Subject: Tracked dredging robot for sewers and culverts

Hello,

We are a start-up that will rent out a remote-controlled tracked dredging robot to towns whose culverts and pump sumps are now cleared by people standing in them. We need the first eight robots on customers' sites within five months, then 40 a year.

The robot must go level through a 2.0 x 0.8 m hatch on one crane hook. Keep it within 1.9 m long, 0.7 m wide and 0.95 m high with its working end lowered, and within 350 kg without hoses. It works in sewage and grit, down to 5 m of water (IP68), but must also start pumping in 0.25 m.

It should drive at 15 m/min, push 30 kg of sludge, and deliver 100 m3/h at 20 m head. Nothing over 20 mm may enter the delivery hose, and a jammed stone must not break anything. The working end must rise at least 300 mm. If power fails, we drag the robot out backwards with 2.8 kN on a rope. The operator sees ahead and behind by video.

Our electric power station stays on the bank. It gives oil at 16 MPa in two circuits, 30 and 71 L/min, jetting water at 25 MPa and 30 L/min, and 24 V at 8 A. The hoses end in ISO 7241 A couplings (1/2 inch, 3/4 inch, and 1/4 inch for a drain), M22 x 1.5 for water and a 3 inch camlock for slurry. Nobody should be able to swap two of them.

One person must be able to change worn tracks and clear a blockage on site with hand tools.

We aim at a build cost of EUR 45,000, without station and hoses. Our build partner does general machining, sheet and tube work, welding and finishing, and buys castings, mouldings, forgings, heat treatment, rubber goods and hydraulics from outside.

Regards,
Operations

# The design

**What the sludge and the hatch ask for**

I specify 260 kg. With a friction of 0.75, the tracks can push 260 x 9.81 x 0.75 = 1.9 kN, so that is the load on the digging edge. Lifting is taken at 13.7 kN, four times the weight of the permitted 350 kg. Lug and cage must hold that without breaking, as the robot also brings up sludge and water; 1.5 times the weight of a 300 kg robot, 4.4 kN, is too little over people. Between the cage's hoops, 230 mm apart, the load bends the lug with 13.7 x 230 / 4 = 788 N m. Across its eye that makes 788,000 / 3,730 = 211 MPa, where an eye 17 mm lower would leave 480. Each hoop, taken as a frame on hinged feet, bends with about 580 N m, or 300 MPa in its 38 x 2 mm tube; a 1.5 mm wall would see 380. The steel breaks at about 500 MPa. The rope adds 2.8 kN at the tail. A stone can stop the digging tool at any moment, so its torque must be limited by oil pressure.

**Tracks that don't sink**

Two belts, 150 mm wide and 864 mm between axles, spread the weight over 0.26 m2, or about 10 kPa on average. Four wheels of the same width with 100 mm of contact each would press with over 40 kPa and dig themselves in.

Each sprocket has ten teeth at 72 mm pitch, so 15 m/min is only 21 rpm. An orbital motor of 200 cm3 runs that slowly without a gearbox. A planetary drive would add cost and another oil bath. The rated 250 N m gives 250 / 0.1146 = 2.2 kN per belt, more than the ground can hold. At the motor's peak of 400 N m a strand carries 3.5 kN. If both strands carry it, 7 kN pulls on the shaft, whose bearings are rated for 8 kN. A taper of 1:10 carries the torque by friction.

The idler slides on a screw. It goes 45 mm back, which frees 90 mm of belt, enough to draw the guide horns over the wheel. Rollers and idlers run on ball bearings behind cassette seals made for mud.

**One frame that carries the whole working end**

I could lift only a blade on short arms. Then the slurry hose, auger hoses and jet lines would all bend at every lift. Instead blade, pump, auger, jets and cage form one frame that swings on a 20 mm shaft at the tail. Only the four track motor hoses cross to the chassis, in free bows beside the pivot.

One 40 mm cylinder lifts it. At 16 MPa it pushes with 20.1 kN, on a lever of 179 mm with the head down and 193 mm at 30 degrees, so at least 3.5 kN m before friction. I estimate the frame at 180 kg, 0.95 m from the shaft: 1.7 kN m, and about 0.4 kN m more for the sludge. The lift uses 100 of the 105 mm stroke. One load-holding valve keeps the head up; a second keeps the chassis from drawing the cylinder out when the robot hangs on its hook.

For anyone working under the raised head, a steel prop on each side locks chassis and lift frame together. It rides on the track cover, under the upper two bolts. With the head fully up, the same bolts fix it, from beside the robot, between the cover's front boss and a lug on the blade, 722 mm apart. Head and sludge press the pair with 2.1 / 0.657 = 3.2 kN; a single prop of 30 x 10 mm buckles only at about 9 kN.

**Pumping from shallow water**

A pump on the chassis would need a moving suction hose, with a high point that traps air. I bolt a bought slurry pump to the back of the blade, with its axis 137 mm above the floor. The top of its 80 mm eye is then at 177 mm. The price is 27.5 kg of iron near the nose.

The blade itself is the suction box. Its inlet is 56 square holes of 13 mm, in two rows. Fourteen slots, 18 mm wide, would let flat pieces through, and their 5,650 mm2 would cost an estimated 3 m of head. The holes have 9,400 mm2, nearly twice the eye's 5,030 mm2. At 100 m3/h the water passes them at 3.0 m/s, which costs 3 x (5,650 / 9,400)² = 1.1 m. Six ribs prop the 3 mm face and the 10 mm lip against the back. The box's floor is an HDPE skid that comes off with four bolts to clear a blockage.

**An auger driven from its middle**

A drive at one end would widen the unswept strip on that side. A single motor in line, in the middle, needs 136 mm for its case alone. I put a narrow chain case in the middle, which leaves 94 mm between two auger halves, and place the motor above and behind them. Flights of opposite hand sweep the sludge inward.

A 125 cm3 motor drives through 11 and 21 teeth. At 80 rpm of the auger it takes 80 x 21/11 x 0.125 = 19 L/min. Relief valves stop it at 450 N m, where the chain pulls 450 / 0.064 = 7 kN. The shaft is 420 stainless, hardened and ground, because each half hangs beyond its bearing. I estimate 11 kN of side load from a stone, still to be tested. Rubber lug rings bend away from stones.

The halves are brass, which is low-sparking against stone. It wears faster than steel, but a half comes off with seven screws. The case is hard-anodised aluminium to spare the nose weight, with a zinc anode against the stainless and brass around it.

**Jets, eyes and lights**

Two arms feed a cross bar with two rotating and two fan nozzles. Arms and bar are set by hand and clamped. In the 30 x 3 mm upper tube, 25 MPa gives 25 x (15² + 12²) / (15² - 12²) = 114 MPa at the bore.

Two 30 W lamps, two cameras of 7 W together and 60 W for the valves make 127 W, or 5.3 A at 24 V before converter losses. The front camera and the distribution board share one welded box, whose sealing faces are milled after welding.

**Making 40 a year without moulds**

Neither the cost nor the five months leaves room for tooling. Frames, blade, hood and covers are 316 sheet, laser cut, bent or rolled, and TIG welded. Painted mild steel is cheaper, but grit would strip it. The shapes locate themselves by tabs, spigots and saddles, so fixtures stay simple. Large sheets get edges brushed to 0.3 mm. Bores that must line up, such as the cylinder lugs and pivot seats, are reamed after welding. Pins, bushes and wheels are turned; only the chain case and the jet blocks need much milling. Motors, pump, valves, cylinder, belts, seals and cameras are catalogue parts.

**Hoses that can't be swapped**

All supply lines end at the tail, and the slurry outlet on the cage points that way too. The sizes already separate water, drain, pump and valves. Within each oil pair, the supply is male and the return female. Hoses and cables are tied to cage and beams.

**Building and servicing it**

The chassis is welded first, then gets its cylinder, motors, rollers and idlers. The lift frame, with skid and pump on it, is lowered on and pinned. Belts, covers and props follow, then cage and delivery hose, auger drive, hood, jets and cameras, and last the side panels. To change a belt, take off prop and cover with their four bolts, loosen the lock nut and run the idler back.

**Checked against the brief**

- Size: met. Width is 639 mm over the bolt heads. Length is 1.68 m, or 1.71 m with the nozzles forward. Height is 787 mm over the outlet, or 861 mm with arms and nozzles fully up.
- Mass: met. I specify 260 kg; my sum of the pieces is nearer 305 kg, still under 350, so the first robot must be weighed. At 305 kg the tracks could push 2.2 kN on the digging edge instead of 1.9, and the edge must be worked out for that before release.
- Level lift through the hatch: the lug stands over the calculated centre of mass, but the chassis then hangs on the pivot and the cylinder; to be tested, also for droop. The second load-holding valve holds the chassis without a pin, as nobody should stand in the sump to pull one.
- 5 m depth and IP68: to be tested.
- Pumping in 0.25 m: the eye is flooded; priming is to be tested.
- 100 m3/h at 20 m: not shown yet; to be tested with slurry. With a 28 cm3 gear motor the pump would give just 20 m, and miss by what the robot itself takes. Its 25 cm3 motor turns it at 1.12 times that speed, which gives 20 x 1.12² = 25 m, for 20 m plus 1.1 m in the square holes and an estimated 2 m in the robot's own hose. That leaves only about 2 m over, so the hose's loss must be worked out first. The pump's maker must confirm that speed, and that 16 MPa still drives it in slurry.
- 20 mm solids: met for round stones and flat pieces. The square holes measure 17.6 mm corner to corner, which leaves room for wear; slots of 18 x 23 mm would pass flat pieces. Sticks pass any hole end-on, so missed for those: can the buyer accept them?
- 15 m/min and 30 kg of sludge: met by calculation. The tracks take 2 x 21 x 0.2 = 8.4 L/min of the 30. Even at a friction of 1 the sludge resists with only 30 x 9.81 = 0.3 kN, against 1.9 kN of push.
- Raising by 300 mm: met; the scraper's rear edge rises about 590 mm.
- Jammed stone: torque is limited; to be tested.
- Rope pull: met in the 25 mm tail bar, at 2,800 x 208 / 4 / 1,534 = 95 MPa, where 316 yields at about 200; the welded lugs are to be tested.
- Video both ways: both cameras are fitted, but the jet bar crosses the front one's view, and its box is drawn looking 18 degrees up. The box's tilt and the bar's place must be settled so that the floor ahead shows; to be tested.
- Oil: tracks and auger take 27.5 L/min. A full-speed lift takes the last 2.5, so with leakage everything slows a little.
- Water and 24 V: met at 25 MPa and about 6 A; the four nozzles are ordered for 7.5 L/min each, to share 30 L/min.
- Couplings: met, no two alike.
- Site service: laid out for hand tools, with a jack to raise a track; to be tested. Once raised, it must rest on blocks, not on the jack.
- 40 a year and eight in five months: no piece waits for a mould; delivery times are to be confirmed, and certification for methane may take longer.
- EUR 45,000: not costed; prices of the bought parts and the build partner's hours must be added up before release. Sheet work, gearless track drives and catalogue units serve it.

The robot is nose-heavy. I estimate its centre of mass only 0.15 m behind the idler axles, so it works with its skid on the floor. The auger is 470 mm long on a robot 639 mm wide, so the strips beside it and under its drive are left to the jets and the blade. No rating for explosive atmospheres is claimed. Sewers can hold methane, so protection against it is needed, and missed: lamps, cameras, valve block and camera box must become zone 1 types and the robot be certified with them, which may break the budget and the five months. Still to be worked out is which types fit their places and the 8 A, and what else the certifier asks of the robot.

The model that follows doesn't have the methane protection, which holds up its release.

design.py (build123d, millimetres) builds the pieces and their assembly, and ends with product, the parts list, where each made piece names the folder of its shop programs. Its other words: bodies: what moves as one, the first standing still; joins: how the copies of a body hold; joints: a tree, each at 0 in the pose drawn; stops: copies that meet at the end of a range; loops: pins that close a linkage; couples: gears, screws, belts and cables; rolls: how it runs on the floor; cables: drawn only; order: each copy with the way it comes from, and how far; show: about six seconds of the product at work; along: threaded on before the wire is fixed; yearly: how many are made in a year; spec: the ratings, loads, sizes and flows of such a product; drives: what moves each axis; tools: tool points with their payload. Part 1 of 5:

FILE: design.py
"""Tracked hydraulic dredging robot. x points to the tail, z up; u is a distance from the middle plane, to either side."""
from functools import cache
from math import acos, atan2, cos, degrees, dist, hypot, pi, radians, sin, sqrt, tan

from build123d import *


SIDES = NEAR, FAR = (-1, 1)
PITCH = {3: 0.5, 4: 0.7, 5: 0.8, 6: 1, 8: 1.25, 10: 1.5, 12: 1.75}
CLEAR = {3: 3.4, 4: 4.5, 5: 5.5, 6: 6.6, 8: 9, 10: 11, 12: 13.5, 16: 17.5}
PORT, CONDUIT_THREAD, SOCKET_THREAD, OIL_THREAD = (16, 1.5), (20, 1.5), (24, 1.5), (26, 1.5)  # M16 x 1.5 ports to ISO 9974; M20, M24 and M26 x 1.5
G_QUARTER, PLUG_THREAD = (13.157, 1.337), (10, 1)  # G1/4 to ISO 228; M10 x 1 for a DIN 906 taper plug
PORT_STUD, PORT_DEPTH, PORT_SPOT, PORT_COLLAR = 12, 13, (23, 1), (21.9, 2)  # ISO 9974 for M16: the fitting's stud, the thread under the spot face, that face, and the collar that holds the seal
LEAD_IN = 0.5
EDGE_BREAK = 0.3  # brushed onto the cut edges of sheet that is too large for the tumbler; with edge=0 such a piece is as it was cut
SLIP = 0.05  # off the shaft in a running fit
PRESS, KNURLED = 0.02, 0.08  # on the diameter: of a bearing's seat; of a seat in plastic, before a knurl raises it by 0.6
WASHER_T = 1.6  # M6
ARM_WASHER = (10.5, 20, 2)  # ISO 7089 M10
PLATE_OVER = 0.8  # what thick plate may be over its size
GROOVE_W, GROOVE_DEPTH = 2.65, 1.5  # for an O-ring of 2 mm cord
WELD_FIT = 0.3  # on a cut hole that locates a piece, as for welding


def polar(radius, angle, centre=(0, 0)):
    return centre[0] + radius * cos(radians(angle)), centre[1] + radius * sin(radians(angle))


def turned_by(point, angle, centre=(0, 0)):
    return polar(point[1], angle + 90, polar(point[0], angle, centre))


# Tracks
LINK, LINKS, TEETH = 72, 34, 10
AXLE_X, AXLE_Z = LINK * (LINKS - TEETH) / 4, 145
BELT_U, BELT_W, BELT_R, BELT_T = 217, 150, 111, 15
HORN_H, HORN_GAP = 22, 28
COVER_U, COVER_T, COVER_H = 297, 2.5, 215
COVER_BOLTS = [(x, z) for x in (-216, 216) for z in (89, 197)]
OVAL_Z, OVAL_L, OVAL_H, OVAL_T, OVAL_SCREW_X = 137, 324, 86, 2, 149
PROP_R, PROP_T, PROP_EYE, PROP_LUG_T = 15, 10, (-675, 275), 12  # it holds up the raised head; the last two are its lug's on the blade
PLATE_T, FRAME_T = 6, 5
SIDE_U, FRAME_U = 119, 283  # inner faces of the chassis side and of the track frame
INNER_U = SIDE_U + FRAME_T
SPAN = FRAME_U - INNER_U
COVER_GAP = COVER_U - FRAME_U - FRAME_T
POST_D, POST_PITCH, POST_Z = 20, 268, 196
TOP_POSTS = [(k * POST_PITCH, POST_Z) for k in (-1, 0, 1)]
POSTS = TOP_POSTS + [(289, 79)]
STRIP_W, STRIP_H, STRIP_L, STRIP_RAMP = 20, 49, 572, 10
ROLLER_R, ROLLER_TREAD, ROLLER_SEAT, ROLLER_WALL = 40, 10, 35, 3
ROLLERS = [(-276 + 142 * k, AXLE_Z - BELT_R + ROLLER_R) for k in range(4)]  # the first as far ahead as the retracted idler allows
IDLER_W, IDLER_BOSS_W, IDLER_HUB_D, IDLER_SEAT, IDLER_PIN = 24, 36, 62, 11, 16
IDLER_HOLES = (6, 44, 142)  # count, size and circle
IDLER_CLIP, CLIP_GROOVE = (59, 70, 2), 2.15  # DIN 471, 62 x 2: in its groove, outside, thickness
GUIDE_D, GUIDE_FLANGE, GUIDE_PLAY = 20, (38, 5), 0.3
TAKE_UP = (-10, 45)  # forward for a stretched belt; back to change it, with 90 of slack for the 69 that its horns need over the idler
B6004, B6205, NJ1008 = (20, 42, 12), (25, 52, 15), (40, 68, 15)  # bore, outside, width
ROLLER_SEAL, IDLER_SEAL, AUGER_SEAL, SEAL_GAP = (25, 47, 8), (30, 55, 8), (40, 55, 11), 1.5
AXLE_GROOVE_AT = 7  # an O-ring under each sleeve
FORK_H, FORK_PLAY, BRIDGE_X, BRIDGE_T, ANCHOR_X, ANCHOR_T, ANCHOR_H, TENON = 36, 0.5, -245, 20, -163, 12, 76, 20
AXLE_L = SPAN - 2 * FORK_PLAY - 2 * FRAME_T
MOTOR_PILOT, MOTOR_BOLTS, MOTOR_FLANGE, MOTOR_COLLAR, MOTOR_NECK = 82.55, 106.4, 14, 14, 35  # SAE A two-bolt flange
CONE_D, CONE_L, CONE_TAPER, CONE_THREAD, TRACK_REACH = 35, 36, 0.1, (20, 1.5), 88  # the track motors' 1:10 shaft end
MOTOR_SHAFT, MOTOR_REACH = 25, 62  # the auger's motor
MOTOR_U, MOTOR_PLATE_T, MOTOR_BOSS_R, MOTOR_BOSS_D, COVER_BOSS_D, BOSS_SPIGOT = 159, 12, 75, 22, 25, 16
HUB_DRAW, HUB_D, HUB_SPIGOT, SPROCKET_T = 1, 70, 62, 10  # the hub ends so far beyond the cone, so that its nut draws it tight
HUB_U = MOTOR_U + MOTOR_COLLAR + HUB_DRAW
HUB_WASHER, CASTLE_NUT, HUB_PIN = (21, 46, 12), (16, 22, 28), (4, 28)  # DIN 935 M20 x 1.5: height to its slots, overall, and its crown
HUB_PIN_AT = MOTOR_COLLAR + HUB_DRAW + CONE_L + HUB_WASHER[2] + CASTLE_NUT[0] + 3
TRACK_KEY, MOTOR_KEY, WHEEL_KEY, HUB_KEY = (6, 6, 20), (8, 7, 45), (14, 9, 45), (10, 8, 56)  # DIN 6885 A: width, height, length
KEY_RISE, KEY_ROOM = {6: 2.5, 7: 3, 8: 3, 9: 3.5}, 0.3  # out of the shaft, by the key's height
CONE_MEAN, CONE_MIDDLE = CONE_D - CONE_TAPER * CONE_L / 2, MOTOR_COLLAR + CONE_L / 2

# Chassis and lift frame
FLOOR_Z, FLOOR_T, CHASSIS_TOP = 53.5, 1.5, 232
PIVOT_WALL, BUSH_SEAT, PIVOT_EAR, FRONT_TUBE = 5, 27, 25, (-326, 140)
STRUT_D, STRUT_WALL = 25, 2
PIVOT, PIVOT_D, PIVOT_TUBE, BUSH_D, BUSH_L, KEEPER = (470, 285), 20, 34, 25, 25, (-9, 33)
PIN_D = PIVOT_D - 2 * SLIP  # leaves play in a bush that its press fit has closed
KEEPER_SCREW = (PIVOT[0] + KEEPER[0], PIVOT[1] + KEEPER[1])
BEAM_U, KEEPER_T = 126, 4
BEAM_OUT = BEAM_U + FRAME_T
BEAM_TOP, BEAM_STEP_X, DECK_X, DECK_Z, DECK_T, DECK_R, TAIL_X = 325, -450, 124, 343, 4, 12, 505
BOX, BOX_WALL, LUG_H, LUG_T = 50, 3, 35, 10
RAM_FOOT, RAM_HEAD = (340, FLOOR_Z + FLOOR_T + BOX + LUG_H), (40, BEAM_TOP - BOX - LUG_H)
RAM_EYE_W, RAM_EYE_D, RAM_BORE, RAM_ROD, LIFT = 30, 24, 40, 25, 30
RAM_STROKE, RAM_RESERVE, PISTON_AT, PISTON_L = 105, 4, 60, 30  # the frame reaches its stop before the piston does
RAM_L = dist(RAM_FOOT, RAM_HEAD)
RAM_ANGLE = degrees(atan2(RAM_FOOT[1] - RAM_HEAD[1], RAM_FOOT[0] - RAM_HEAD[0]))  # the barrel hangs on the lift frame, the rod stands on the chassis
RAM_VALVE, RAM_VALVE_AT = (24, 56, 90), (-33, 0, 100)  # both load-holding valves, in one block on the barrel, with a port in each side
LUG_U = RAM_EYE_W / 2 + 0.5

# Blade
BLADE_U, BLADE_X, BLADE_BACK_X, BLADE_FOOT, BLADE_TOP = 300, -713, -637, 22, 252
FACE_T, FACE_R, FACE_KNEE, FACE_SWEEP = 3, 170, 150, 43
CHEEK_T, CHEEK_BACK_X, BACK_T, BACK_R = 5, -667, 2.5, 6
FACE_U = BLADE_U - CHEEK_T
FACE_CENTRE = (BLADE_X - FACE_R, FACE_KNEE)
FACE_EDGE = polar(FACE_R, -FACE_SWEEP, FACE_CENTRE)
TOP_T, LIP_T = 5, 10
NOSE_Z = BLADE_TOP + TOP_T
GRATE_US = [first + 18 * k for first, count in ((9, 2), (62, 4), (142, 4), (226, 4)) for k in range(count)]  # clear of the ribs
GRATE_ROWS, GRATE_HOLE = (11.5, 29.5), (13, 1)  # up the face from its edge; side and corner radius. The pump passes 20
SKID_W, SKID_H, SCRAPER_T, SKID_CLEAR = 97, 48, 20, 1
SKID_PLAY, SKID_HOLE, SCRAPER_BAR, SCRAPER_SLEEVE_D = 2, (10.5, 24), (16, 8), 12  # the plastic grows 1.3 at each end in 30 degrees
SKID_CORNER, SKID_GROOVE, SKID_GROOVE_WS = 8, 5, (4, 6, 6)  # the ribs' teeth stand so deep in its grooves, of which the inner pair fits closely
SCRAPER_X = BLADE_BACK_X - BACK_T - SCRAPER_T
SKID_X = SCRAPER_X - SCRAPER_BAR[1] - WELD_FIT - SKID_W
SKID_BOLTS = [(-716, 36), (-680, 36)]
SCRAPER_BOLT_YS, SCRAPER_BOLT_Z = (-258, -130, 130, 258), 34
BLEED_SCREWS = [(side * 280, 236) for side in SIDES]  # y, z
BLADE_RIB_US, RIB_WEB, RIB_SILL, RIB_WINDOW_TOP = (48, 127, 208), 14, 16, 170  # each between two holes: under the auger's brackets, before the lift beams, and outboard
RIB_TAB, RIB_TAB_ZS = 24, (70, 215)

# Auger and its drive
AUGER = (-909, 248)
CORE_R, CORE_WALL, CORE_IN, CORE_OUT, CORE_SEAM = 110, 4, 47, 235, 200
FLIGHT_R, FLIGHT_T, SEGMENTS, FLIGHT_PITCH, FLIGHT_START = 166, 4, 8, 48, 115
RING_U, BAND_W, BAND_T = 201, 60, 2
BAND_FERRULE_T, BAND_LAP, BRAZE_GAP, TONGUE_SHORT = 5, 8, 0.1, 2  # the band is silver brazed on a lap of four times its wall
DISC_U, DISC_T, DISC_PCD, DISC_CLOCK = 187, 8, 72, 5
DISC_BORE, DISC_RECESS = 48, 3  # on the inner face, for the hub's pilot
DISC_PILOT = DISC_BORE - 2 * SLIP
LUG_RING_R, LUG_ROOT, LUG_RING_T, RING_LUGS = 184, 171, 20, 22
LUG_RING_U = RING_U - BAND_W - LUG_RING_T
RING_SCREW_ANGLES = [360 * k / RING_LUGS for k in (1, 4, 7, 10)]  # between the lugs of each half ring
RING_SLEEVE, RING_HOLE, RING_WINDOW = (6.4, 10, 20), 10.5, (15, 20)
SHAFT_D, SHAFT_END_D, SHAFT_U, SHOULDER_U, AUGER_HUB_U, END_FLOAT = 45, 35, 149, 38, 86, 0.4
SEAL_LAND_U, SHAFT_RAMP, SHAFT_BLEND, AUGER_HUB_D, HUB_FLANGE = 79, 30, 8, 52, (94, 14)
SHAFT_SEAT_D, SHAFT_STUB_D, HUB_KEY_U = NJ1008[0] + PRESS, SHAFT_END_D - SLIP, (AUGER_HUB_U + SHAFT_U) / 2
CHAIN_PITCH, BIG_TEETH, SMALL_TEETH, CHAIN_CENTRES, CASE_ANGLE = 19.05, 21, 11, 360.5, 28  # ISO 606 12B-2, 54 links
CHAIN_ROWS, CHAIN_W, CHAIN_H = 19.46, 42.2, 16.1  # riveted endless
CASE_U, CASE_FLOOR, LID_T, CASE_WALL, ROOM_BIG_R, ROOM_SMALL_R = 37, 12, 8, 16, 78, 45
CASE_SEAL, CASE_SCREWS, MOTOR_RING, DOWEL = 4, 9.5, 89, (6, 16)  # the lid's O-ring and screws lie so far outside the room
SHOE_AT, SHOE_L, SHOE_H, SHOE_R, SHOE_BORE, SHOE_SOCKET, SHOE_SCREW_L, BAY_R = 225, 44, 22, 120, 12.5, 12, 80, 25
SHOE_GUIDE, SHOE_CORNER, SHOE_PLAY, SHOE_TRAVEL = 3, 7, 0.25, 40  # the depth of its guides in floor and lid
BAY = (SHOE_AT + 10, ROOM_BIG_R - BAY_R)
CASE_DEPTH = 2 * CASE_U - LID_T
CASE_LUGS, FORK_GAP, CASE_BUSH_L = [(252, -82), (296, 76)], 1, 14  # lower and upper
CASE_BOLTS, CASE_LUG_RS, BRACKET_EYE_RS = (16, 12), (20, 14), (27, 19)  # the lower bolt takes the pull of a stalled auger half
BRACKET_WINDOW = [(-670, 342, 20), (-679, 420, 10)]  # x, z and radius of its ends; it lightens the bracket between its eyes
LOWER_CASE_BUSH, CASE_BUSH = (16.5, 26, CASE_BUSH_L), (12.5, 20, CASE_BUSH_L)
OIL_PLUG, ANODE, DRAIN_ANGLE = (CHAIN_CENTRES - 48, 0), (70, 12), -90 - CASE_ANGLE
SMALL_HUB, BIG_HUB, TOOTH_W, TOOTH_H, GRUB_L = 46, 76, 10.8, 5, 10
WHEEL_L = 2 * (CASE_U - MOTOR_COLLAR)
MOTOR_KEY_AT, KEY_PAIR = MOTOR_COLLAR + WHEEL_L / 2, (0, 180)
CARRIER_PILOT, CARRIER_PCD, CARRIER_END, PILOT_L, AUGER_MOTOR_L = 78, 94, 79, 7.5, 136
AUGER_MOTOR = polar(CHAIN_CENTRES, CASE_ANGLE, AUGER)

# Hood and jets
HOOD_R, HOOD_T, HOOD_U, HOOD_FRONT, RIM_H, RIM_T, HOOD_SLOT = 222, 2, 170, 101, 22, 5, (48, 55)
HOOD_BOLT_U, HOOD_BOLT_ANGLE = 152, 96
HOOD_FOOT_T, RIB_U = 8, 113
HOOD_Z = NOSE_Z + HOOD_FOOT_T
HOOD_START = 90 - degrees(acos((HOOD_Z - AUGER[1]) / (HOOD_R - HOOD_T)))
HOOD_SCREWS = [(-672, 96), (-650, 96)]
ARM_ROOT, ARM_ANGLE, ARM_L, ARM_U, ARM_BLOCK_W, ARM_RAISE = (-648, 326), 135, 458, 140, 42, 12
ROOT_L, ROOT_PORT, CLAMP_AT, CLAMP_L, CLAMP_BOLT, ARM_DROP, CLAMP_SCREW = 60, 42, 215, 30, -28, 10, 18
HEAD_R, HEAD_W, HEAD_NECK, HEAD_CHAMFER, NECK_SCREW, ARM_BOLT_HOLE = 32, 38, 46, 1.5, (-36, -12), 10.2
RIM_SCREW_ANGLES, RIM_SCREW_U = (-45, -120), 14
RECESS_W, RECESS_DEPTH = 16, 2
WATER_BORE, GALLERY, NOZZLE_BORE, JET_HOLE, SLANT_HOLE, SLANT_U = 10, 8, 6, 5, 4, 126
STUB_GROOVE, SLANT_SEAT = (8, 2), 4  # width and depth of the stub's water grooves; the one in the head is cut deeper, with a flank at 45 degrees
STUB_D, STUB_IN, NOZZLE_BLOCK_W, NOZZLE_FACE, NOZZLE_PITCH, NOZZLE_ANGLE, CAP_T = 30, 67, 40, 34, 48, 225, 8
STUB_FLATS, STUB_FLATS_L, STUB_PLAY, STUB_COLLAR, BUFFER = 24, 5.5, 0.5, (40, 5), 6  # each stub is led by its own head alone: the box drives it by flats with play, between two rubber rings
TUBE_SOCKET, SOCKET_PLAY = 4, 0.5
HEAD_IN = ARM_U - HEAD_W / 2
NOZZLE_U = HEAD_IN - STUB_COLLAR[1] - NOZZLE_BLOCK_W / 2
SEAL_US = (ARM_U - 12, ARM_U + 12)
JET_BOX, JET_WALL, JET_CAP_T, JET_BOX_ANGLE = 60, 2, 4, 20
LOWER_ARM_D, UPPER_ARM_D, ARM_WALL = 25, 30, 3
JET_BAR = turned_by((ARM_L, ARM_DROP), ARM_ANGLE, ARM_ROOT)
EARTH_STUD = (-653, 392)  # takes an earthing lead for work in tanks

# Cage
TUBE_D, TUBE_WALL, BEND_R, TIE_D = 38, 2, 76, 32
HOOP_U, LEG_ANGLE, CAGE_TOP, REAR_POST_X = 115, 62, 665, 196
RAIL_U, RAIL_Z, RAIL_SPLAY, RAIL_BACK_X, LEG_AT_RAIL = 172, 380, 35, 239, -500
TIE_ZS, COPE = (RAIL_Z, 605), 10
PAD_T, FOOT_T, FOOT_SCREW_XS = 12, 8, (-603, -508)
FOOT_W, FOOT_END, FOOT_R = 52, 12, 8
FOOT_Z = NOSE_Z + PAD_T
FOOT_TOP = FOOT_Z + FOOT_T
FOOT_VENT, LEG_SPARE = 30, 10  # under the leg's bore; the leg is bent so much lower, for its mitre
RELIEF_X, RELIEF_ANGLE = -530, 18  # from here back, the blade's arms, pads and feet draw in, clear of the belts
SILL_Z, SILL_SCREW_U = DECK_Z + DECK_T, 85
RAIL_BRACKET_X, RAIL_BRACKET_L = -385, 50
PANEL_U, PANEL_T, PANEL_FOLD, PANEL_LEAN, PANEL_RISE = 164, 1.5, 527, 15, 120
PANEL_LOW_SCREWS, PANEL_TOP_SCREWS, TAB_EDGE, TAB_T = (-261, 104), (-153, 68), 20, 8
GUARD_T = 2
BULKHEAD_X, BULKHEAD_T = REAR_POST_X + TUBE_D / 2, 4
TAIL_EYE, TAIL_LUG_U, TAIL_BAR_D, TAIL_KNEE, TAIL_ROOT_H = (447, 450), 104, 25, 330, 44
TAIL_WEB_T, TAIL_WEB_END, TAIL_GUSSET = 2, 82, (34, 122)  # how far the web runs on beyond the knee; each lug's root runs up the bulkhead, so wide and high
TAIL_HEEL = (TAIL_EYE[0] + 8, TAIL_EYE[1] - 24)
BRACKET_U = HOOP_U - PLATE_T / 2
LAMP_L, LAMP_FRONT, LAMP_U, LAMP_Z, LAMP_SCREW_XS = 132, -429, 212, 587, (-345, -309)
MANIFOLD, MANIFOLD_SIZE, MANIFOLD_R, MANIFOLD_PORT_X, MANIFOLD_SCREWS = (-366, 442), (92, 50, 36), 2, 8, [(-12, -17), (-12, 17)]
MANIFOLD_SIDE_Z = 14  # behind the front port's thread
REAR_CAMERA_U, REAR_CAMERA_Z, STRAP_X, STRAP_W, STRAP_T, STRAP_REACH = 137, 595, 262, 30, 3, (55, 60)
WHIPS = [(-150, 474, 0), (-150, 512, -12)]  # y, z and splay of the hoses for the jets' water and the pump motor's drain
WHIP_KINDS = ("Water", "Drain")
WHIP_ELBOW, WHIP_DROOP, WHIP_BEND, WHIP_FREE, FERRULE_L = (12, 45), 10, 130, 8, 26  # EN 853 2SN DN10 bends to 130
OIL_STUBS = {"Pump supply": (-38, 496), "Pump return": (28, 496), "Valve supply": (-38, 556), "Valve return": (28, 556)}  # y, z
COUPLINGS = {"Water": (22, 14), "Drain": (19, 12), "Pump supply": (34, 29), "Pump return": (46, 44), "Valve supply": (27, 20.5), "Valve return": (38, 36)}  # body, and the end that the cap covers
STUB_L, NOSE_L = 150, 26
SOCKET, BACK_SHELL_L = (-66, 432), 58

# Pump and valves
PUMP_Z, PUMP_R, PUMP_W, INLET_D = 137, 110, 100, 80
PUMP_PCD, PUMP_PLATE_T, PUMP_FLANGE_T, GASKET_T = 260, 10, 15, 1
PUMP_FACE_X = BLADE_BACK_X + PUMP_PLATE_T + GASKET_T
PUMP_X = PUMP_FACE_X + PUMP_FLANGE_T + PUMP_W / 2
PUMP_PORTS, PUMP_PORT_X, PUMP_DRAIN = [(-70, 55), (-36, 55)], 196, (118, -44, 56)  # about the pump's middle
NECK_R, DELIVERY_Z = 65, 252
PIPE_D, PIPE_WALL, ELBOW_R, ELBOW_PLUG, ELBOW_SEAM = 88.9, 3, 114, 68, 80  # 3 inch pipe
OUTLET_X, OUTLET_Y, OUTLET_Z = -40, 40, 612
OUTLET_FLANGE_T, OUTLET_PCD, OUTLET_BRACKET_T = 10, 130, 4
HOSE_BORE, HOSE_WALL, HOSE_BEND, HOSE_TAIL_L, HOSE_GRIP = 76, 7, 290, 70, 55
VALVE_X, VALVE_PLATE_T, VALVE_SCREWS = -215, 5, [(x, y) for x in (-52, 52) for y in (-45, 45)]
VALVE_BANK = (170, 156, 50)
VALVE_PLATE_L, VALVE_TOP = 160, CAGE_TOP - VALVE_PLATE_T / 2
LIFTING_X, LIFTING_T, LIFTING_Z, LIFTING_EYE = -282, 10, 700, 16  # over the centre of mass, for a 1 t shackle

# Camera box
TRUNNION, TRUNNION_D, BOX_TILT = (-488, 547), 25, 18
SHELL, SHELL_WALL, SHELL_L, BOX_RISE = 150, 3, 126, 6
FLANGE, FLANGE_T, BOX_LID_T, FRONT_T, WINDOW_T = 190, 10, 10, 12, 20
WINDOW_SEAT, WINDOW_SEAT_W = 1, 149  # milled into the front after welding
CORD, CORD_GROOVE, CORD_DEPTH = 3, 4, 2.3  # O-rings squeezed 23%
LID_RING, WINDOW_RING, ELBOW_RING = (154, 12), 96, 25  # side and corner radius; diameters. All screws lie outside them
LID_BACK = TRUNNION_D / 2  # this and the next: distances ahead of the trunnion
FLANGE_BACK = LID_BACK + BOX_LID_T
SHELL_BACK = FLANGE_BACK + FLANGE_T
SHELL_FRONT = SHELL_BACK + SHELL_L
WALL_FRONT = SHELL_FRONT + FRONT_T
WINDOW_BACK = WALL_FRONT - WINDOW_SEAT
FLANGE_SCREWS = [(x, y) for x in (-85, 85) for y in (-60, 60)] + [(x, y) for x in (-45, 45) for y in (-85, 85)]
WINDOW_SCREWS, WINDOW_HOLE = [(x, y) for x in (-46, 46) for y in (-66, 66)], 5
GUARD_U, GUARD_CHEEK_T, GUARD_TIE_D, GUARD_TIES = 76, 8, 16, [(13, 94), (72, -92)]
EAR_SCREW_UP = 86
CONDUIT_D, CONDUIT_BEND, CONDUIT_PITCH = 18, 70, 4
CONDUIT_AT = 88
GLANDS_AT, GLAND_STEM, GLAND_RING = [(ahead, up) for up in (-36, 14) for ahead in (70, 120)], 12, 19  # in the far wall
SEAL_SPOT, ELBOW_SPOT, SPOT_DEPTH, STEM_PLAY = 28, 33, 0.4, 0.5  # spot faces for the O-rings of glands and penetrator, made after welding
BOARD, BOARD_T, BOARD_HOLES, BOARD_LIFT = 110, 1.6, 98, 6
PLUGS = {"supply": (24, 8), "signals": (14, 42), "front camera": (-10, 42), "rear camera": (-34, 42), "near lamp": (-10, -42), "far lamp": (-30, -42), "valves": (14, -42)}
LENS_SCREW_U = 34


def leg_x(z, ahead=0):
    """Where the cage's leg, or a line that far ahead of its axis, passes the height z."""
    return LEG_AT_RAIL + (z - RAIL_Z) / tan(radians(LEG_ANGLE)) - ahead / sin(radians(LEG_ANGLE))


def on_leg(z, ahead):
    return leg_x(z, ahead), z


def on_arm(along, below=0, raised=0):
    return turned_by((along, below), ARM_ANGLE - raised, ARM_ROOT)


def on_case(point):
    return turned_by(point, CASE_ANGLE, AUGER)


def heading(a, b):
    return degrees(atan2(b[1] - a[1], b[0] - a[0]))


# Sketches and features that several pieces use
LOW, HIGH = (Align.CENTER, Align.CENTER, Align.MIN), (Align.CENTER, Align.CENTER, Align.MAX)
CUT = Mode.SUBTRACT


def outline(*corners, on=Plane.XY):
    """A polygon; a corner's third figure is its radius."""
    points = [c[:2] for c in corners]
    area = sum(a[0] * b[1] - b[0] * a[1] for a, b in zip(points, points[1:] + points[:1]))
    with BuildSketch(on) as sketch:
        Polygon(*(points if area > 0 else points[::-1]), align=None)
        for corner in corners:
            if len(corner) > 2 and corner[2]:
                fillet(sketch.vertices().sort_by_distance(corner[:2])[0], corner[2])
    return sketch.sketch


def section(*corners):
    """Half the section of a round piece as (radius, z); a corner's third figure is its chamfer."""
    points = []
    for before, corner, after in zip(corners[-1:] + corners[:-1], corners, corners[1:] + corners[:1]):
        points += [polar(corner[2], heading(corner, to), corner) for to in (before, after)] if len(corner) > 2 else [corner]
    return outline(*points, on=Plane.XZ)


def groove(radius, z, width, depth):
    """The corners of a groove in a section's outside."""
    return [(radius, z - width / 2), (radius - depth, z - width / 2), (radius - depth, z + width / 2), (radius, z + width / 2)]


def hull(*circles):
    """The outline that a string takes round circles (x, y, radius), listed anticlockwise."""
    pairs = list(zip(circles, circles[1:] + circles[:1]))
    normals = [heading(a, b) - degrees(acos((a[2] - b[2]) / dist(a[:2], b[:2]))) for a, b in pairs]
    with BuildSketch() as sketch:
        with BuildLine():
            for (a, b), normal, following in zip(pairs, normals, normals[1:] + normals[:1]):
                Line(polar(a[2], normal, a), polar(b[2], normal, b))
                if b[2]:
                    CenterArc(b[:2], b[2], normal, (following - normal) % 360)
        make_face()
    return sketch.sketch


def strip(points, thickness, radius, on=Plane.XY):
    """The section of a bent sheet that lies to the left of the line through points; radius is inside the bends."""
    ways = [heading(a, b) for a, b in zip(points, points[1:])]
    right, left = [], []
    for point, before, after in zip(points, ways[:1] + ways, ways + ways[-1:]):
        turn = (after - before + 180) % 360 - 180
        radii = (0, 0) if not turn else (radius + thickness, radius) if turn > 0 else (radius, radius + thickness)
        right.append((*point, radii[0]))
        left.append((*polar(thickness / cos(radians(turn / 2)), before + turn / 2 + 90, point), radii[1]))
    return outline(*right, *left[::-1], on=on)


def sector(inner, outer, start, end, centre=(0, 0), on=Plane.XY):
    with BuildSketch(on) as sketch:
        with BuildLine():
            for radius in (inner, outer):
                CenterArc(centre, radius, start, end - start)
            for angle in (start, end):
                Line(polar(inner, angle, centre), polar(outer, angle, centre))
        make_face()
    return sketch.sketch


def holes(diameter, places):
    with Locations(*places):
        Circle(diameter / 2, mode=CUT)


def break_edges(thickness, size, root=None):
    """Both rims of every cut through a sheet. root: the line of a corner weld, along which it stays square."""
    if size:
        cuts = [face for face in faces() if any(abs(edge.length - thickness) < 0.03 for edge in face.edges())]
        rims = [edge for face in cuts for edge in face.edges() if abs(edge.length - thickness) >= 0.03]
        chamfer([edge for edge in rims if root is None or (edge.center() - root.position).cross(root.direction).length > 0.03], size)


def ring_of(count, diameter, start=0, centre=(0, 0)):
    return [polar(diameter / 2, start + 360 * k / count, centre) for k in range(count)]


def drilled(diameter, depth):
    """A blind hole with the drill's point, down from each current location."""
    Cylinder(diameter / 2, depth, align=HIGH, mode=CUT)
    with Locations((0, 0, -depth)):
        Cone(0, diameter / 2, diameter / 2 / tan(radians(59)), align=HIGH, mode=CUT)


def tap_drill(size, pitch):
    return round(size - pitch, 1) if size - pitch <= 13 else round(2 * (size - pitch)) / 2


def tapped(size, depth, pitch=None):
    """A blind thread, drilled three pitches deeper."""
    pitch = pitch or PITCH[size]
    Cylinder(size / 2, depth, align=HIGH, mode=CUT)
    drilled(tap_drill(size, pitch), depth + 3 * pitch)


def sunk(size, depth, below=0):
    """A clearance hole with the seat of an ISO 10642 head."""
    Cylinder(CLEAR[size] / 2, depth, align=HIGH, mode=CUT)
    mouth = 1.12 * size + below
    Cone(0, mouth, mouth, align=HIGH, mode=CUT)


def facing(origin, normal):
    return Plane(origin=origin, z_dir=normal).location


def keyway(bore, key, length):
    """The keyway of a hub, along +x, from z = 0."""
    Box(bore / 2 + KEY_RISE[key[1]] + KEY_ROOM, key[0], length, align=(Align.MIN, Align.CENTER, Align.MIN), mode=CUT)


def key_plane(shaft, z, key):
    return Plane(origin=(shaft / 2 + KEY_RISE[key[1]] - key[1], 0, z), x_dir=(0, 0, 1), z_dir=(1, 0, 0))


def keyseat(shaft, z, key):
    with BuildSketch(key_plane(shaft, z, key)) as sketch:
        SlotOverall(key[2], key[0])
    return sketch.sketch


@cache
def make_ring(bore, outside, width):
    with BuildPart() as part:
        with BuildSketch():
            Circle(outside / 2)
            if bore:
                Circle(bore / 2, mode=CUT)
        extrude(amount=width)
    return part.part


def make_spacer(bore, outside, length):
    with BuildPart() as part:
        revolve(section((bore / 2, 0, LEAD_IN), (outside / 2, 0, LEAD_IN), (outside / 2, length, LEAD_IN), (bore / 2, length, LEAD_IN)), Axis.Z)
    return part.part


def make_boss(diameter, length, thread):
    """A threaded boss, whose spigot is welded into a frame plate."""
    with BuildPart() as part:
        revolve(section((thread / 2, -FRAME_T), (BOSS_SPIGOT / 2, -FRAME_T, LEAD_IN), (BOSS_SPIGOT / 2, 0), (diameter / 2, 0), (diameter / 2, length, LEAD_IN), (thread / 2, length)), Axis.Z)
    return part.part


def make_tie_bar(diameter, length, thread, depth):
    """A round bar, tapped at both ends."""
    with BuildPart() as part:
        revolve(section((0, 0), (diameter / 2, 0, LEAD_IN), (diameter / 2, length, LEAD_IN), (0, length)), Axis.Z)
        with Locations(facing((0, 0, length), (0, 0, 1)), facing((0, 0, 0), (0, 0, -1))):
            tapped(thread, depth)
    return part.part


def make_box_tube(size, wall, length):
    with BuildPart() as part:
        with BuildSketch():
            RectangleRounded(size, size, 2 * wall)
            RectangleRounded(size - 2 * wall, size - 2 * wall, wall, mode=CUT)
        extrude(amount=length)
    return part.part


# Standard parts
HEX = {6: (10, 4, 5.2), 8: (13, 5.3, 6.8), 10: (16, 6.4, 8.4), 12: (18, 7.5, 10.8), 16: (24, 10, 14.8), 20: (30, 12.5, 18)}  # across flats, bolt head, nut
CAP = {3: (5.5, 2.5), 4: (7, 3), 5: (8.5, 4), 6: (10, 5), 8: (13, 6), 10: (16, 8), 12: (18, 10)}  # head, key
BUTTON = {4: (7.6, 2.2, 2.5), 6: (10.5, 3.3, 4), 8: (14, 4.4, 5), 10: (17.5, 5.5, 6)}  # head, height, key
SUNK_KEY, GRUB_KEY = {5: 3, 6: 4, 12: 8}, {6: 3, 10: 5}


def hexagon(flats, height):
    corner = flats / sqrt(3)
    bevel = (corner - flats / 2) * 0.8
    with BuildPart() as part:
        with BuildSketch():
            RegularPolygon(corner, 6)
        extrude(amount=height)
        revolve(section((0, 0), (flats / 2 - 0.05, 0), (corner + 0.1, bevel), (corner + 0.1, height - bevel), (flats / 2 - 0.05, height), (0, height)), Axis.Z, mode=Mode.INTERSECT)
    return part.part


@cache
def make_screw(name):
    standard, size = name.split()
    d, length = map(int, size[1:].split("x"))
    r, tip = d / 2, (d / 2, -length, min(0.6, d / 10))
    with BuildPart() as part:
        if standard == "ISO4762":
            head, key, top = *CAP[d], d
            revolve(section((0, -length), tip, (r, 0), (head / 2, 0), (head / 2, top, d / 10), (0, top)), Axis.Z)
        elif standard == "ISO7380":
            head, top, key = BUTTON[d]
            with BuildSketch(Plane.XZ):
                with BuildLine():
                    Polyline((0.2 * head, top), (0, top), (0, -length), (r - 0.6, -length), (r, 0.6 - length), (r, 0), (head / 2, 0), (head / 2, 0.15 * top))
                    RadiusArc((0.2 * head, top), (head / 2, 0.15 * top), 0.55 * head)
                make_face()
            revolve(axis=Axis.Z)
        elif standard == "ISO10642":
            key, top = SUNK_KEY[d], 0
            revolve(section((0, -length), tip, (r, -0.62 * d), (1.12 * d, 0), (0, 0)), Axis.Z)
        elif standard == "ISO4026":
            key, top = GRUB_KEY[d], 0
            revolve(section((0, -length), tip, (r, 0), (0, 0)), Axis.Z)
        elif standard == "ISO7045":
            key, top = 2, 0.8 * d
            revolve(section((0, -length), tip, (r, 0), (2.8, 0), (2.8, top, 1.2), (0, top)), Axis.Z)
        else:
            key = 0
            revolve(section((0, -length), tip, (r, 0), (0, 0)), Axis.Z)
            add(hexagon(*HEX[d][:2]))
        if key:
            with BuildSketch(Plane.XY.offset(top)):
                RegularPolygon(key / 2, 6, major_radius=False)
            extrude(amount=-0.42 * d, mode=CUT)
    return part.part


@cache
def make_nut(d, locking=False):
    flats, _, height = HEX[d]
    with BuildPart() as part:
        add(hexagon(flats, height))
        if locking:
            with Locations((0, 0, height)):
                Cone(0.47 * flats, 0.4 * flats, 0.3 * d, align=LOW)
        Cylinder(d / 2, 4 * d, mode=CUT)
    return part.part


def make_bearing_inner(bore, outside, width):
    return make_spacer(bore, bore + 0.32 * (outside - bore), width)


def make_bearing_outer(bore, outside, width):
    with BuildPart() as part:
        lip, race = (bore + 0.32 * (outside - bore)) / 2 + 0.1, (outside - 0.3 * (outside - bore)) / 2
        revolve(section((race, 0), (outside / 2, 0, 0.8), (outside / 2, width, 0.8), (race, width), (race, width - 0.3), (lip, width - 0.3), (lip, 0.3), (race, 0.3)), Axis.Z)
    return part.part


def make_cassette_seal(bore, outside, width):
    """Oil lip, two dirt lips and a labyrinth run on its own hardened sleeve, which grips the shaft; the labyrinth opens at z = width, to the mud. One piece"""
    mouth = bore / 2 + 3
    with BuildPart() as part:
        revolve(section((bore / 2, 0), (outside / 2, 0, LEAD_IN), (outside / 2, width), (mouth + 1, width), (mouth + 1, width - 2), (mouth, width - 2), (mouth, width), (bore / 2, width)), Axis.Z)
    return part.part


def make_o_ring(bore, cord=2):
    with BuildPart() as part:
        Torus((bore + cord) / 2, cord / 2)
    return part.part


def make_laid_o_ring(track, cord):
    """An O-ring as it lies along the outline of a sketch."""
    run = track.face().outer_wire()
    with BuildPart() as part:
        with BuildSketch(Plane(origin=run @ 0, z_dir=run % 0)):
            Circle(cord / 2)
        sweep(path=run)
    return part.part


def make_lock_nut(size, flats, height):
    with BuildPart() as part:
        add(hexagon(flats, height))
        Cylinder(size[0] / 2, height, align=LOW, mode=CUT)
    return part.part


def make_dowel(diameter, length):
    with BuildPart() as part:
        revolve(section((0, 0), (diameter / 2, 0, 0.6), (diameter / 2, length, 0.6), (0, length)), Axis.Z)
    return part.part


def make_key(width, height, length):
    with BuildPart() as part:
        with BuildSketch():
            SlotOverall(length, width)
        extrude(amount=height)
    return part.part


# Undercarriage. Upright plates are drawn in the robot's x and z, round pieces along their own z.
def link_place(run):
    """A link's place on the line between the axles: y points out of the loop. run counts links from the top of the sprocket, over the tail."""
    straight, half = (LINKS - TEETH) / 2, TEETH / 2
    back = run >= LINKS / 2
    run -= back * LINKS / 2
    place = Pos(AXLE_X, 0) * Rot(0, 0, -360 * run / TEETH) if run <= half else Pos(AXLE_X - (run - half) * 2 * AXLE_X / straight, 0) * Rot(0, 0, 180)
    return Rot(0, 0, 180 * back) * place


def make_track_belt():
    root, edge = BELT_R + BELT_T, BELT_W / 2
    with BuildPart() as lug:
        extrude(outline((-26, root - 4), (26, root - 4), (24, root), (13, AXLE_Z, 2), (-13, AXLE_Z, 2), (-24, root), on=Plane.XY.offset(12)), edge - 12)
        extrude(outline((root, edge + 0.01), (AXLE_Z + 1, edge - 11), (AXLE_Z + 1, edge + 0.01), on=Plane.YZ), 30, both=True, mode=CUT)
    with BuildPart() as horn:
        extrude(outline((-15, BELT_R + 3), (-7, BELT_R - HORN_H), (7, BELT_R - HORN_H), (15, BELT_R + 3), on=Plane.XY.offset(HORN_GAP / 2)), 14)
    links, halves = [link_place(k) for k in range(LINKS)], [link_place(k + 0.5) for k in range(LINKS)]
    with BuildPart() as part:
        with BuildSketch():
            SlotCenterToCenter(2 * AXLE_X, 2 * root)
            SlotCenterToCenter(2 * AXLE_X, 2 * BELT_R, mode=CUT)
        extrude(amount=edge, both=True)
        flip = Rot(0, 180, 0)
        add([at * lug.part for at in links] + [at * flip * lug.part for at in halves] + [at * side * horn.part for at in halves for side in (Pos(), flip)])
        with Locations([at * Pos(0, BELT_R + BELT_T / 2) for at in links]):
            Box(34, BELT_T + 8, SPROCKET_T + 4, mode=CUT)
    return part.part


def make_track_cover(edge=EDGE_BREAK):
    with BuildPart() as part:
        with BuildSketch():
            with Locations((0, AXLE_Z)):
                SlotCenterToCenter(2 * AXLE_X, COVER_H)
            holes(CLEAR[12], COVER_BOLTS)
            holes(22, POSTS)
            holes(CLEAR[6], [(side * OVAL_SCREW_X, OVAL_Z) for side in SIDES])
        extrude(amount=COVER_T)
        break_edges(COVER_T, edge)
    return part.part


def make_oval_plate(edge=EDGE_BREAK):
    with BuildPart() as part:
        with BuildSketch():
            Ellipse(OVAL_L / 2, OVAL_H / 2)
            holes(CLEAR[6], [(side * OVAL_SCREW_X, 0) for side in SIDES])
        extrude(amount=OVAL_T)
        break_edges(OVAL_T, edge)
    return part.part


def make_prop():
    """Rides on the track cover, from its rear upper bolt forward. At work it stands between the cover's front boss and the raised blade's lug."""
    front, rear = COVER_BOLTS[1::2]
    length = dist(front, polar(dist(PIVOT, PROP_EYE), heading(PIVOT, PROP_EYE) - LIFT, PIVOT))
    with BuildPart() as part:
        with BuildSketch():
            add(hull((0, 0, PROP_R), (-length, 0, PROP_R)))
            holes(CLEAR[12], [(0, 0), (front[0] - rear[0], 0), (-length, 0)])
        extrude(amount=PROP_T)
    return part.part


def track_seats(guide):
    """What chassis side and track frame share: holes of posts and axles, the slot of the idler's guide, the anchor's mortise, mud windows."""
    holes(CLEAR[10], POSTS + ROLLERS)
    with Locations((sum(TAKE_UP) / 2 - AXLE_X, AXLE_Z)):
        SlotCenterToCenter(TAKE_UP[1] - TAKE_UP[0], guide + GUIDE_PLAY, mode=CUT)
    with Locations((ANCHOR_X - ANCHOR_T / 2, AXLE_Z)):
        Rectangle(ANCHOR_T + PLATE_OVER, TENON + WELD_FIT, mode=CUT)
    for x, length in ((-75, 146), (102, 164)):
        with Locations((x, 140)):
            RectangleRounded(length, 78, 20, mode=CUT)


def make_track_frame():
    with BuildPart() as part:
        with BuildSketch():
            add(hull((-AXLE_X, AXLE_Z, 36), (*ROLLERS[0], 20), (*POSTS[3], 20), (POST_PITCH, POST_Z, 22), (-POST_PITCH, POST_Z, 22)))
            track_seats(IDLER_PIN)
            holes(BOSS_SPIGOT + WELD_FIT, COVER_BOLTS)
            add(outline((-365, 108, 20), (-228, 108, 8), (-228, 186, 8), (-258, 186, 6), (-258, 172, 6), (-365, 172, 20)), mode=CUT)  # a spanner swings 37 degrees on the lock nut
            with Locations((241, 141)):
                RectangleRounded(66, 70, 20, mode=CUT)
        extrude(amount=FRAME_T)
    return part.part


def make_chassis_side(edge=EDGE_BREAK):
    with BuildPart() as part:
        with BuildSketch():
            add(outline((-472, 115, 20), (-330, FLOOR_Z - 5, 40), (TAIL_X + 7, FLOOR_Z - 5, 30), (TAIL_X + 7, 215, 30), (PIVOT[0] + PIVOT_EAR, 250, 30), (PIVOT[0] + PIVOT_EAR, PIVOT[1] + PIVOT_EAR, 24),
                        (PIVOT[0] - 30, PIVOT[1] + PIVOT_EAR, 24), (PIVOT[0] - 90, CHASSIS_TOP, 40), (250, CHASSIS_TOP - 16, 40), (-400, CHASSIS_TOP - 16, 20), (-440, BLADE_TOP, 10), (-472, BLADE_TOP, 4)))
            track_seats(GUIDE_D)
            holes(116, [(AXLE_X, AXLE_Z)])
            holes(BOSS_SPIGOT + WELD_FIT, ring_of(4, 2 * MOTOR_BOSS_R, 45, (AXLE_X, AXLE_Z)))
            holes(PIVOT_TUBE + WELD_FIT, [PIVOT])
            with Locations((283, 142)):  # also the way to the cylinder's lower pin
                RectangleRounded(150, 64, 20, mode=CUT)
        extrude(amount=FRAME_T)
        break_edges(FRAME_T, edge)
    return part.part


def make_chassis_floor(edge=EDGE_BREAK):
    with BuildPart() as part:
        extrude(strip([(-344, FLOOR_Z + 15), (-320, FLOOR_Z), (TAIL_X, FLOOR_Z), (TAIL_X, 205)], FLOOR_T, 25), SIDE_U, both=True)
        with Locations([facing((x, FLOOR_Z, 0), (0, 1, 0)) for x in (-200, 0, 200, 422)]):
            Cylinder(55, 4 * FLOOR_T, mode=CUT)
        break_edges(FLOOR_T, edge)
    return part.part


def make_chassis_cross_tube():
    return make_box_tube(BOX, BOX_WALL, 2 * SIDE_U)


def make_chassis_strut():
    """Between the upper front bosses of the two motors, which the belts' pull pushes inward."""
    return make_ring(STRUT_D - 2 * STRUT_WALL, STRUT_D, 2 * SIDE_U)


def make_motor_boss():
    return make_boss(MOTOR_BOSS_D, MOTOR_U - INNER_U, 10)


def make_cover_boss():
    return make_boss(COVER_BOSS_D, COVER_GAP, 12)


def make_frame_post():
    with BuildPart() as part:
        add(make_tie_bar(POST_D, SPAN, 10, 18))
        with Locations(facing((0, 0, BELT_U - INNER_U), (0, 1, 0))):
            Cylinder(3, POST_D + 2, mode=CUT)
    return part.part


def make_slide_strip():
    with BuildPart() as part:
        ramp = STRIP_H * tan(radians(STRIP_RAMP))
        extrude(outline((-STRIP_L / 2 - ramp / 2, 0), (STRIP_L / 2 + ramp / 2, 0), (STRIP_L / 2 - ramp / 2, STRIP_H), (ramp / 2 - STRIP_L / 2, STRIP_H), on=Plane.XZ), STRIP_W / 2, both=True)
        with Locations([(x, 0, STRIP_H) for x, _ in TOP_POSTS]):
            sunk(6, STRIP_H, 1)
    return part.part


def wheel_bore(seat, bearing, seal):
    """The corners of one end of a wheel's bore, from its mouth inward: seal and outer ring each stop on a shoulder of their own."""
    gland, race, shoulder = (seal[1] - PRESS) / 2, (bearing[1] - PRESS) / 2, seat + bearing[2] + SEAL_GAP
    return [(gland, shoulder + seal[2] + 1, 0.8), (gland, shoulder), (race, shoulder, LEAD_IN), (race, seat), (race - 3, seat)]


def mirrored(half):
    return half + [(r, -z, *rest) for r, z, *rest in half[::-1]]


def make_roller():
    """Its waist clears the belt's horns."""
    bore, waist = wheel_bore(ROLLER_SEAT, B6004, ROLLER_SEAL), ROLLER_R - HORN_H - 1
    gap, cup, end, floor = HORN_GAP / 2 + 17, ROLLER_SEAL[1] / 2 + ROLLER_WALL, bore[0][1], ROLLER_SEAT - 1
    outside = [(waist, gap), (ROLLER_R, gap), (ROLLER_R, gap + ROLLER_TREAD, 1), (cup, gap + ROLLER_TREAD), (cup, end, LEAD_IN)]
    with BuildPart() as part:
        revolve(section(*mirrored([*outside, *bore, (bore[-1][0], floor), (waist - ROLLER_WALL, floor)])), Axis.Z)
    return part.part


def make_axle(length, shoulder, land, seat):
    with BuildPart() as part:
        revolve(section((0, 0), (land / 2, 0, LEAD_IN), (land / 2, shoulder, LEAD_IN), (seat / 2, shoulder), *groove(seat / 2, length - AXLE_GROOVE_AT, GROOVE_W, GROOVE_DEPTH),
                        (seat / 2, length, 1), (0, length)), Axis.Z)
        with Locations(facing((0, 0, length), (0, 0, 1)), facing((0, 0, 0), (0, 0, -1))):
            tapped(10, 18)
    return part.part


def make_roller_axle():
    return make_axle(SPAN, BELT_U - ROLLER_SEAT - B6004[2] - INNER_U, ROLLER_SEAL[0], B6004[0])


def make_roller_sleeve():
    return make_spacer(B6004[0] + 0.1, ROLLER_SEAL[0], FRAME_U - BELT_U - ROLLER_SEAT - B6004[2] - 0.4)


def make_roller_spacer():
    return make_spacer(B6004[0] + 1, ROLLER_SEAL[0], 2 * ROLLER_SEAT)

def make_idler():
    """A plastic wheel on a steel hub."""
    boss, seat = IDLER_HUB_D / 2 + 12, (IDLER_HUB_D - KNURLED) / 2
    with BuildPart() as part:
        revolve(section(*mirrored([(BELT_R, IDLER_W / 2, 3), (boss, IDLER_W / 2), (boss, IDLER_BOSS_W / 2, 2), (seat, IDLER_BOSS_W / 2, 1)])), Axis.Z)
        with Locations(*ring_of(IDLER_HOLES[0], IDLER_HOLES[2])):
            Cylinder(IDLER_HOLES[1] / 2, IDLER_W, mode=CUT)
    return part.part


def make_idler_hub():
    """The wheel sits on its knurl, between collar and circlip."""
    bore, r, face = wheel_bore(IDLER_SEAT, B6205, IDLER_SEAL), IDLER_HUB_D / 2, IDLER_BOSS_W / 2
    end, collar, slim = bore[0][1], IDLER_CLIP[1] / 2, r - 0.25
    outside = [(r, -end, LEAD_IN), (r, -face - 3), (collar, -face - 3, LEAD_IN), (collar, -face), (r, -face), (r, face - 2), (slim, face - 1),
               *groove(slim, face + CLIP_GROOVE / 2, CLIP_GROOVE, slim - IDLER_CLIP[0] / 2), (slim, end, LEAD_IN)]
    with BuildPart() as part:
        revolve(section(*outside, *mirrored(bore)), Axis.Z)
    return part.part


def make_circlip(bore, outside, thickness):
    with BuildPart() as part:
        extrude(sector(bore / 2, outside / 2, 4, 356), thickness)
    return part.part


def make_guide_bush():
    """Slides in the chassis side's slot; its flange ties the idler's axle to that plate, so that a turn doesn't bend the track frame's nose."""
    (flange, thickness), length, bore = GUIDE_FLANGE, FORK_PLAY + FRAME_T + GUIDE_PLAY, CLEAR[10] / 2
    with BuildPart() as part:
        revolve(section((bore, 0), (GUIDE_D / 2, 0, LEAD_IN), (GUIDE_D / 2, length), (flange / 2, length, LEAD_IN), (flange / 2, length + thickness, LEAD_IN), (bore, length + thickness)), Axis.Z)
    return part.part


def make_idler_axle():
    return make_axle(AXLE_L, BELT_U - IDLER_SEAT - B6205[2] - INNER_U - FORK_PLAY - FRAME_T, IDLER_SEAL[0], B6205[0])


def make_idler_sleeve():
    return make_spacer(B6205[0] + 0.1, IDLER_SEAL[0], FRAME_U - FORK_PLAY - FRAME_T - BELT_U - IDLER_SEAT - B6205[2] - 0.4)


def make_idler_spacer():
    return make_spacer(B6205[0] + 1, IDLER_SEAL[0], 2 * IDLER_SEAT)


def make_fork_cheek():
    with BuildPart() as part:
        with BuildSketch():
            Circle(24)
            Rectangle(AXLE_X + BRIDGE_X, FORK_H, align=(Align.MIN, Align.CENTER))
            Circle(CLEAR[10] / 2, mode=CUT)
        extrude(amount=FRAME_T)
    return part.part


def make_fork_bridge():
    with BuildPart() as part:
        with BuildSketch():
            with Locations(((INNER_U + FRAME_U) / 2 - BELT_U, 0)):
                Rectangle(AXLE_L, FORK_H)
            Circle(6, mode=CUT)
        extrude(amount=BRIDGE_T)
    return part.part


def make_tension_anchor():
    """Deepest at the screw, where the belt's pull bends it most."""
    half = [(FRAME_U - BELT_U - 0.2, TENON / 2 + 3), (14, ANCHOR_H / 2, 10), (-14, ANCHOR_H / 2, 10), (INNER_U - BELT_U + 0.2, TENON / 2 + 3)]
    with BuildPart() as part:
        with BuildSketch():
            add(outline(*half, *[(x, -y, *r) for x, y, *r in half[::-1]]))
            with Locations(((INNER_U + FRAME_U) / 2 - BELT_U, 0)):
                Rectangle(SPAN + 2 * FRAME_T, TENON)
            Circle(12.5 / 2, mode=CUT)
        extrude(amount=ANCHOR_T)
    return part.part


def motor_flange():
    with BuildSketch() as sketch:
        add(hull((MOTOR_BOLTS / 2, 0, 13), (0, 0, 48), (-MOTOR_BOLTS / 2, 0, 13), (0, 0, 48)))
        holes(CLEAR[12], ring_of(2, MOTOR_BOLTS))
    return sketch.sketch


def make_motor(length, end_ports):
    """An orbital motor's case: its flange lies on z = 0, with the bolts along x."""
    with BuildPart() as part:
        extrude(motor_flange(), -MOTOR_FLANGE)
        revolve(section((0, 6), (MOTOR_PILOT / 2 - 0.02, 6, LEAD_IN), (MOTOR_PILOT / 2 - 0.02, -MOTOR_FLANGE), (38, -MOTOR_FLANGE), (38, -95), (43, -95), (43, -length, 3), (0, -length)), Axis.Z)
        if end_ports:
            ports = [facing((0, side * 20, -length), (0, 0, -1)) for side in SIDES]
        else:
            with Locations((0, 30, -74)):
                Box(36, 36, 68)
            ports = [facing((0, 48, z), (0, 1, 0)) for z in (-57, -91)]
        with Locations(ports):
            Cylinder(10.5, 3, align=HIGH, mode=CUT)  # G1/2
        with Locations((0, 0, 6)):
            Cylinder(MOTOR_NECK / 2 + SLIP, 66.2, align=HIGH, mode=CUT)
        with Locations((0, 0, -45)):
            Cylinder(22 + SLIP, 10.2, mode=CUT)
    return part.part


def motor_journal():
    """The corners of a motor shaft's section, up to its collar."""
    neck = MOTOR_NECK / 2
    return [(0, -60), (neck, -60), (neck, -50), (22, -50), (22, -40), (neck, -40), (neck, MOTOR_COLLAR)]


def make_track_motor_shaft():
    end, thread = MOTOR_COLLAR + CONE_L, CONE_THREAD[0] / 2
    with BuildPart() as part:
        revolve(section(*motor_journal(), ((CONE_D - CONE_TAPER * CONE_L) / 2, end), (thread, end), (thread, TRACK_REACH, 1), (0, TRACK_REACH)), Axis.Z)
        extrude(keyseat(CONE_MEAN, CONE_MIDDLE, TRACK_KEY), TRACK_KEY[1], mode=CUT)
        with Locations(facing((0, 0, HUB_PIN_AT), (0, 1, 0))):
            Cylinder(HUB_PIN[0] / 2, CONE_D, mode=CUT)
    return part.part


def make_auger_motor_shaft():
    with BuildPart() as part:
        revolve(section(*motor_journal(), (MOTOR_SHAFT / 2, MOTOR_COLLAR), (MOTOR_SHAFT / 2, MOTOR_REACH, 1), (0, MOTOR_REACH)), Axis.Z)
        extrude(keyseat(MOTOR_SHAFT, MOTOR_KEY_AT, MOTOR_KEY), MOTOR_KEY[1], mode=CUT)
    return part.part


def make_motor_plate():
    with BuildPart() as part:
        with BuildSketch():
            RectangleRounded(134, 134, 14)
            Circle(MOTOR_PILOT / 2, mode=CUT)
            holes(12, ring_of(2, MOTOR_BOLTS))
            holes(CLEAR[10], ring_of(4, 2 * MOTOR_BOSS_R, 45))
        extrude(amount=MOTOR_PLATE_T)
    return part.part


def make_sprocket():
    with BuildPart() as part:
        with BuildSketch():
            Circle(BELT_R)
            with PolarLocations(0, TEETH):
                add(outline((-15, BELT_R - 4), (15, BELT_R - 4), (8, BELT_R + 13, 4), (-8, BELT_R + 13, 4)))
            Circle((HUB_SPIGOT + WELD_FIT) / 2, mode=CUT)
            holes(56, ring_of(5, 142, 18))
        extrude(amount=SPROCKET_T)
    return part.part


def make_sprocket_hub():
    """Its nut, at 180 N m, wedges it on the cone, whose friction then carries 560 N m; the key only clocks it."""
    shoulder, mouth = BELT_U - SPROCKET_T / 2 - HUB_U, (CONE_D - CONE_TAPER * HUB_DRAW) / 2
    length = shoulder + SPROCKET_T + 4
    with BuildPart() as part:
        revolve(section((mouth, 0, LEAD_IN), (HUB_D / 2, 0, 1), (HUB_D / 2, shoulder), (HUB_SPIGOT / 2, shoulder), (HUB_SPIGOT / 2, length, 1), (24, length, LEAD_IN), (24, CONE_L),
                        (mouth - CONE_TAPER * CONE_L / 2, CONE_L)), Axis.Z)
        keyway(CONE_MEAN, TRACK_KEY, CONE_L)
    return part.part


def make_hub_washer():
    """Carries the nut's 45 kN across the mouth of the hub's bore."""
    return make_spacer(*HUB_WASHER)


def make_castle_nut():
    height, overall, crown = CASTLE_NUT
    with BuildPart() as part:
        add(hexagon(HEX[CONE_THREAD[0]][0], height))
        Cylinder(crown / 2, overall, align=LOW)
        Cylinder(CONE_THREAD[0] / 2, overall, align=LOW, mode=CUT)
        with Locations([Pos(0, 0, height) * Rot(0, 0, 60 * k) for k in range(3)]):
            Box(HUB_PIN[0] + 0.5, 2 * crown, overall, align=LOW, mode=CUT)
    return part.part


def make_end_washer():
    return make_ring(CLEAR[8], 38, KEEPER_T)


def make_pivot_tube():
    with BuildPart() as part:
        add(make_ring(PIVOT_TUBE - 2 * PIVOT_WALL, PIVOT_TUBE, 2 * INNER_U))
        with Locations(facing((0, 0, 2 * INNER_U), (0, 0, 1)), facing((0, 0, 0), (0, 0, -1))):
            Cylinder(BUSH_D / 2, BUSH_SEAT, align=HIGH, mode=CUT)
    return part.part


def make_pivot_bush():
    collar, seat = BEAM_U - INNER_U - 0.4, BUSH_D / 2 + 0.03
    with BuildPart() as part:
        revolve(section((PIVOT_D / 2, -BUSH_L, LEAD_IN), (seat, -BUSH_L, LEAD_IN), (seat, 0), (16, 0), (16, collar), (PIVOT_D / 2, collar, LEAD_IN)), Axis.Z)
    return part.part


def make_pivot_shaft():
    return make_tie_bar(PIN_D, 2 * BEAM_OUT, 8, 16)


def make_keeper():
    with BuildPart() as part:
        with BuildSketch():
            add(hull((0, 0, 20), (*KEEPER, 11)))
            holes(CLEAR[8], [(0, 0), KEEPER])
        extrude(amount=KEEPER_T)
    return part.part


def make_ram_lug():
    """A saddle that is welded to three walls of its cross tube."""
    foot, shoulder = 7 - LUG_H - BOX, BOX / 2 + 4
    with BuildPart() as part:
        with BuildSketch():
            add(hull((-BOX / 2 - 8, foot, 0), (BOX / 2 + 8, foot, 0), (shoulder, -LUG_H, 10), (0, 0, 22), (-shoulder, -LUG_H, 10)))
            with Locations((0, -LUG_H - BOX)):
                RectangleRounded(BOX + WELD_FIT, 2 * BOX, 2 * BOX_WALL, mode=CUT)
            Circle(PIVOT_D / 2, mode=CUT)
        extrude(amount=LUG_T)
    return part.part


def make_ram_pin():
    length, r = 2 * (LUG_U + LUG_T) + 0.4, PIN_D / 2
    with BuildPart() as part:
        revolve(section((0, -4), (13, -4, LEAD_IN), (13, 0), (r, 0), (r, length - 3), (r - 1.5, length), (0, length)), Axis.Z)
        with Locations((0, 0, length)):
            tapped(8, 19)
    return part.part


def ram_eye(z):
    with Locations(facing((0, 0, z), (0, 1, 0))):
        Cylinder(20, RAM_EYE_W)
        Cylinder(RAM_EYE_D / 2, RAM_EYE_W, mode=CUT)


def make_ram_barrel():
    floor = PISTON_AT - RAM_RESERVE
    gland = floor + PISTON_L + RAM_STROKE
    with BuildPart() as part:
        revolve(section((0, 14), (13, 14), (13, 30), (25, 30, 2), (25, 225, 2), (RAM_ROD / 2 + SLIP, 225), (RAM_ROD / 2 + SLIP, gland), (RAM_BORE / 2, gland), (RAM_BORE / 2, floor), (0, floor)), Axis.Z)
        ram_eye(0)
        with Locations(RAM_VALVE_AT):
            Box(*RAM_VALVE)
    return part.part


def make_ram_rod():
    with BuildPart() as part:
        piston, top = RAM_BORE / 2 - SLIP, PISTON_AT + PISTON_L
        revolve(section((0, PISTON_AT), (piston, PISTON_AT), (piston, top), (RAM_ROD / 2, top), (RAM_ROD / 2, RAM_L - 14), (0, RAM_L - 14)), Axis.Z)
        ram_eye(RAM_L)
    return part.part
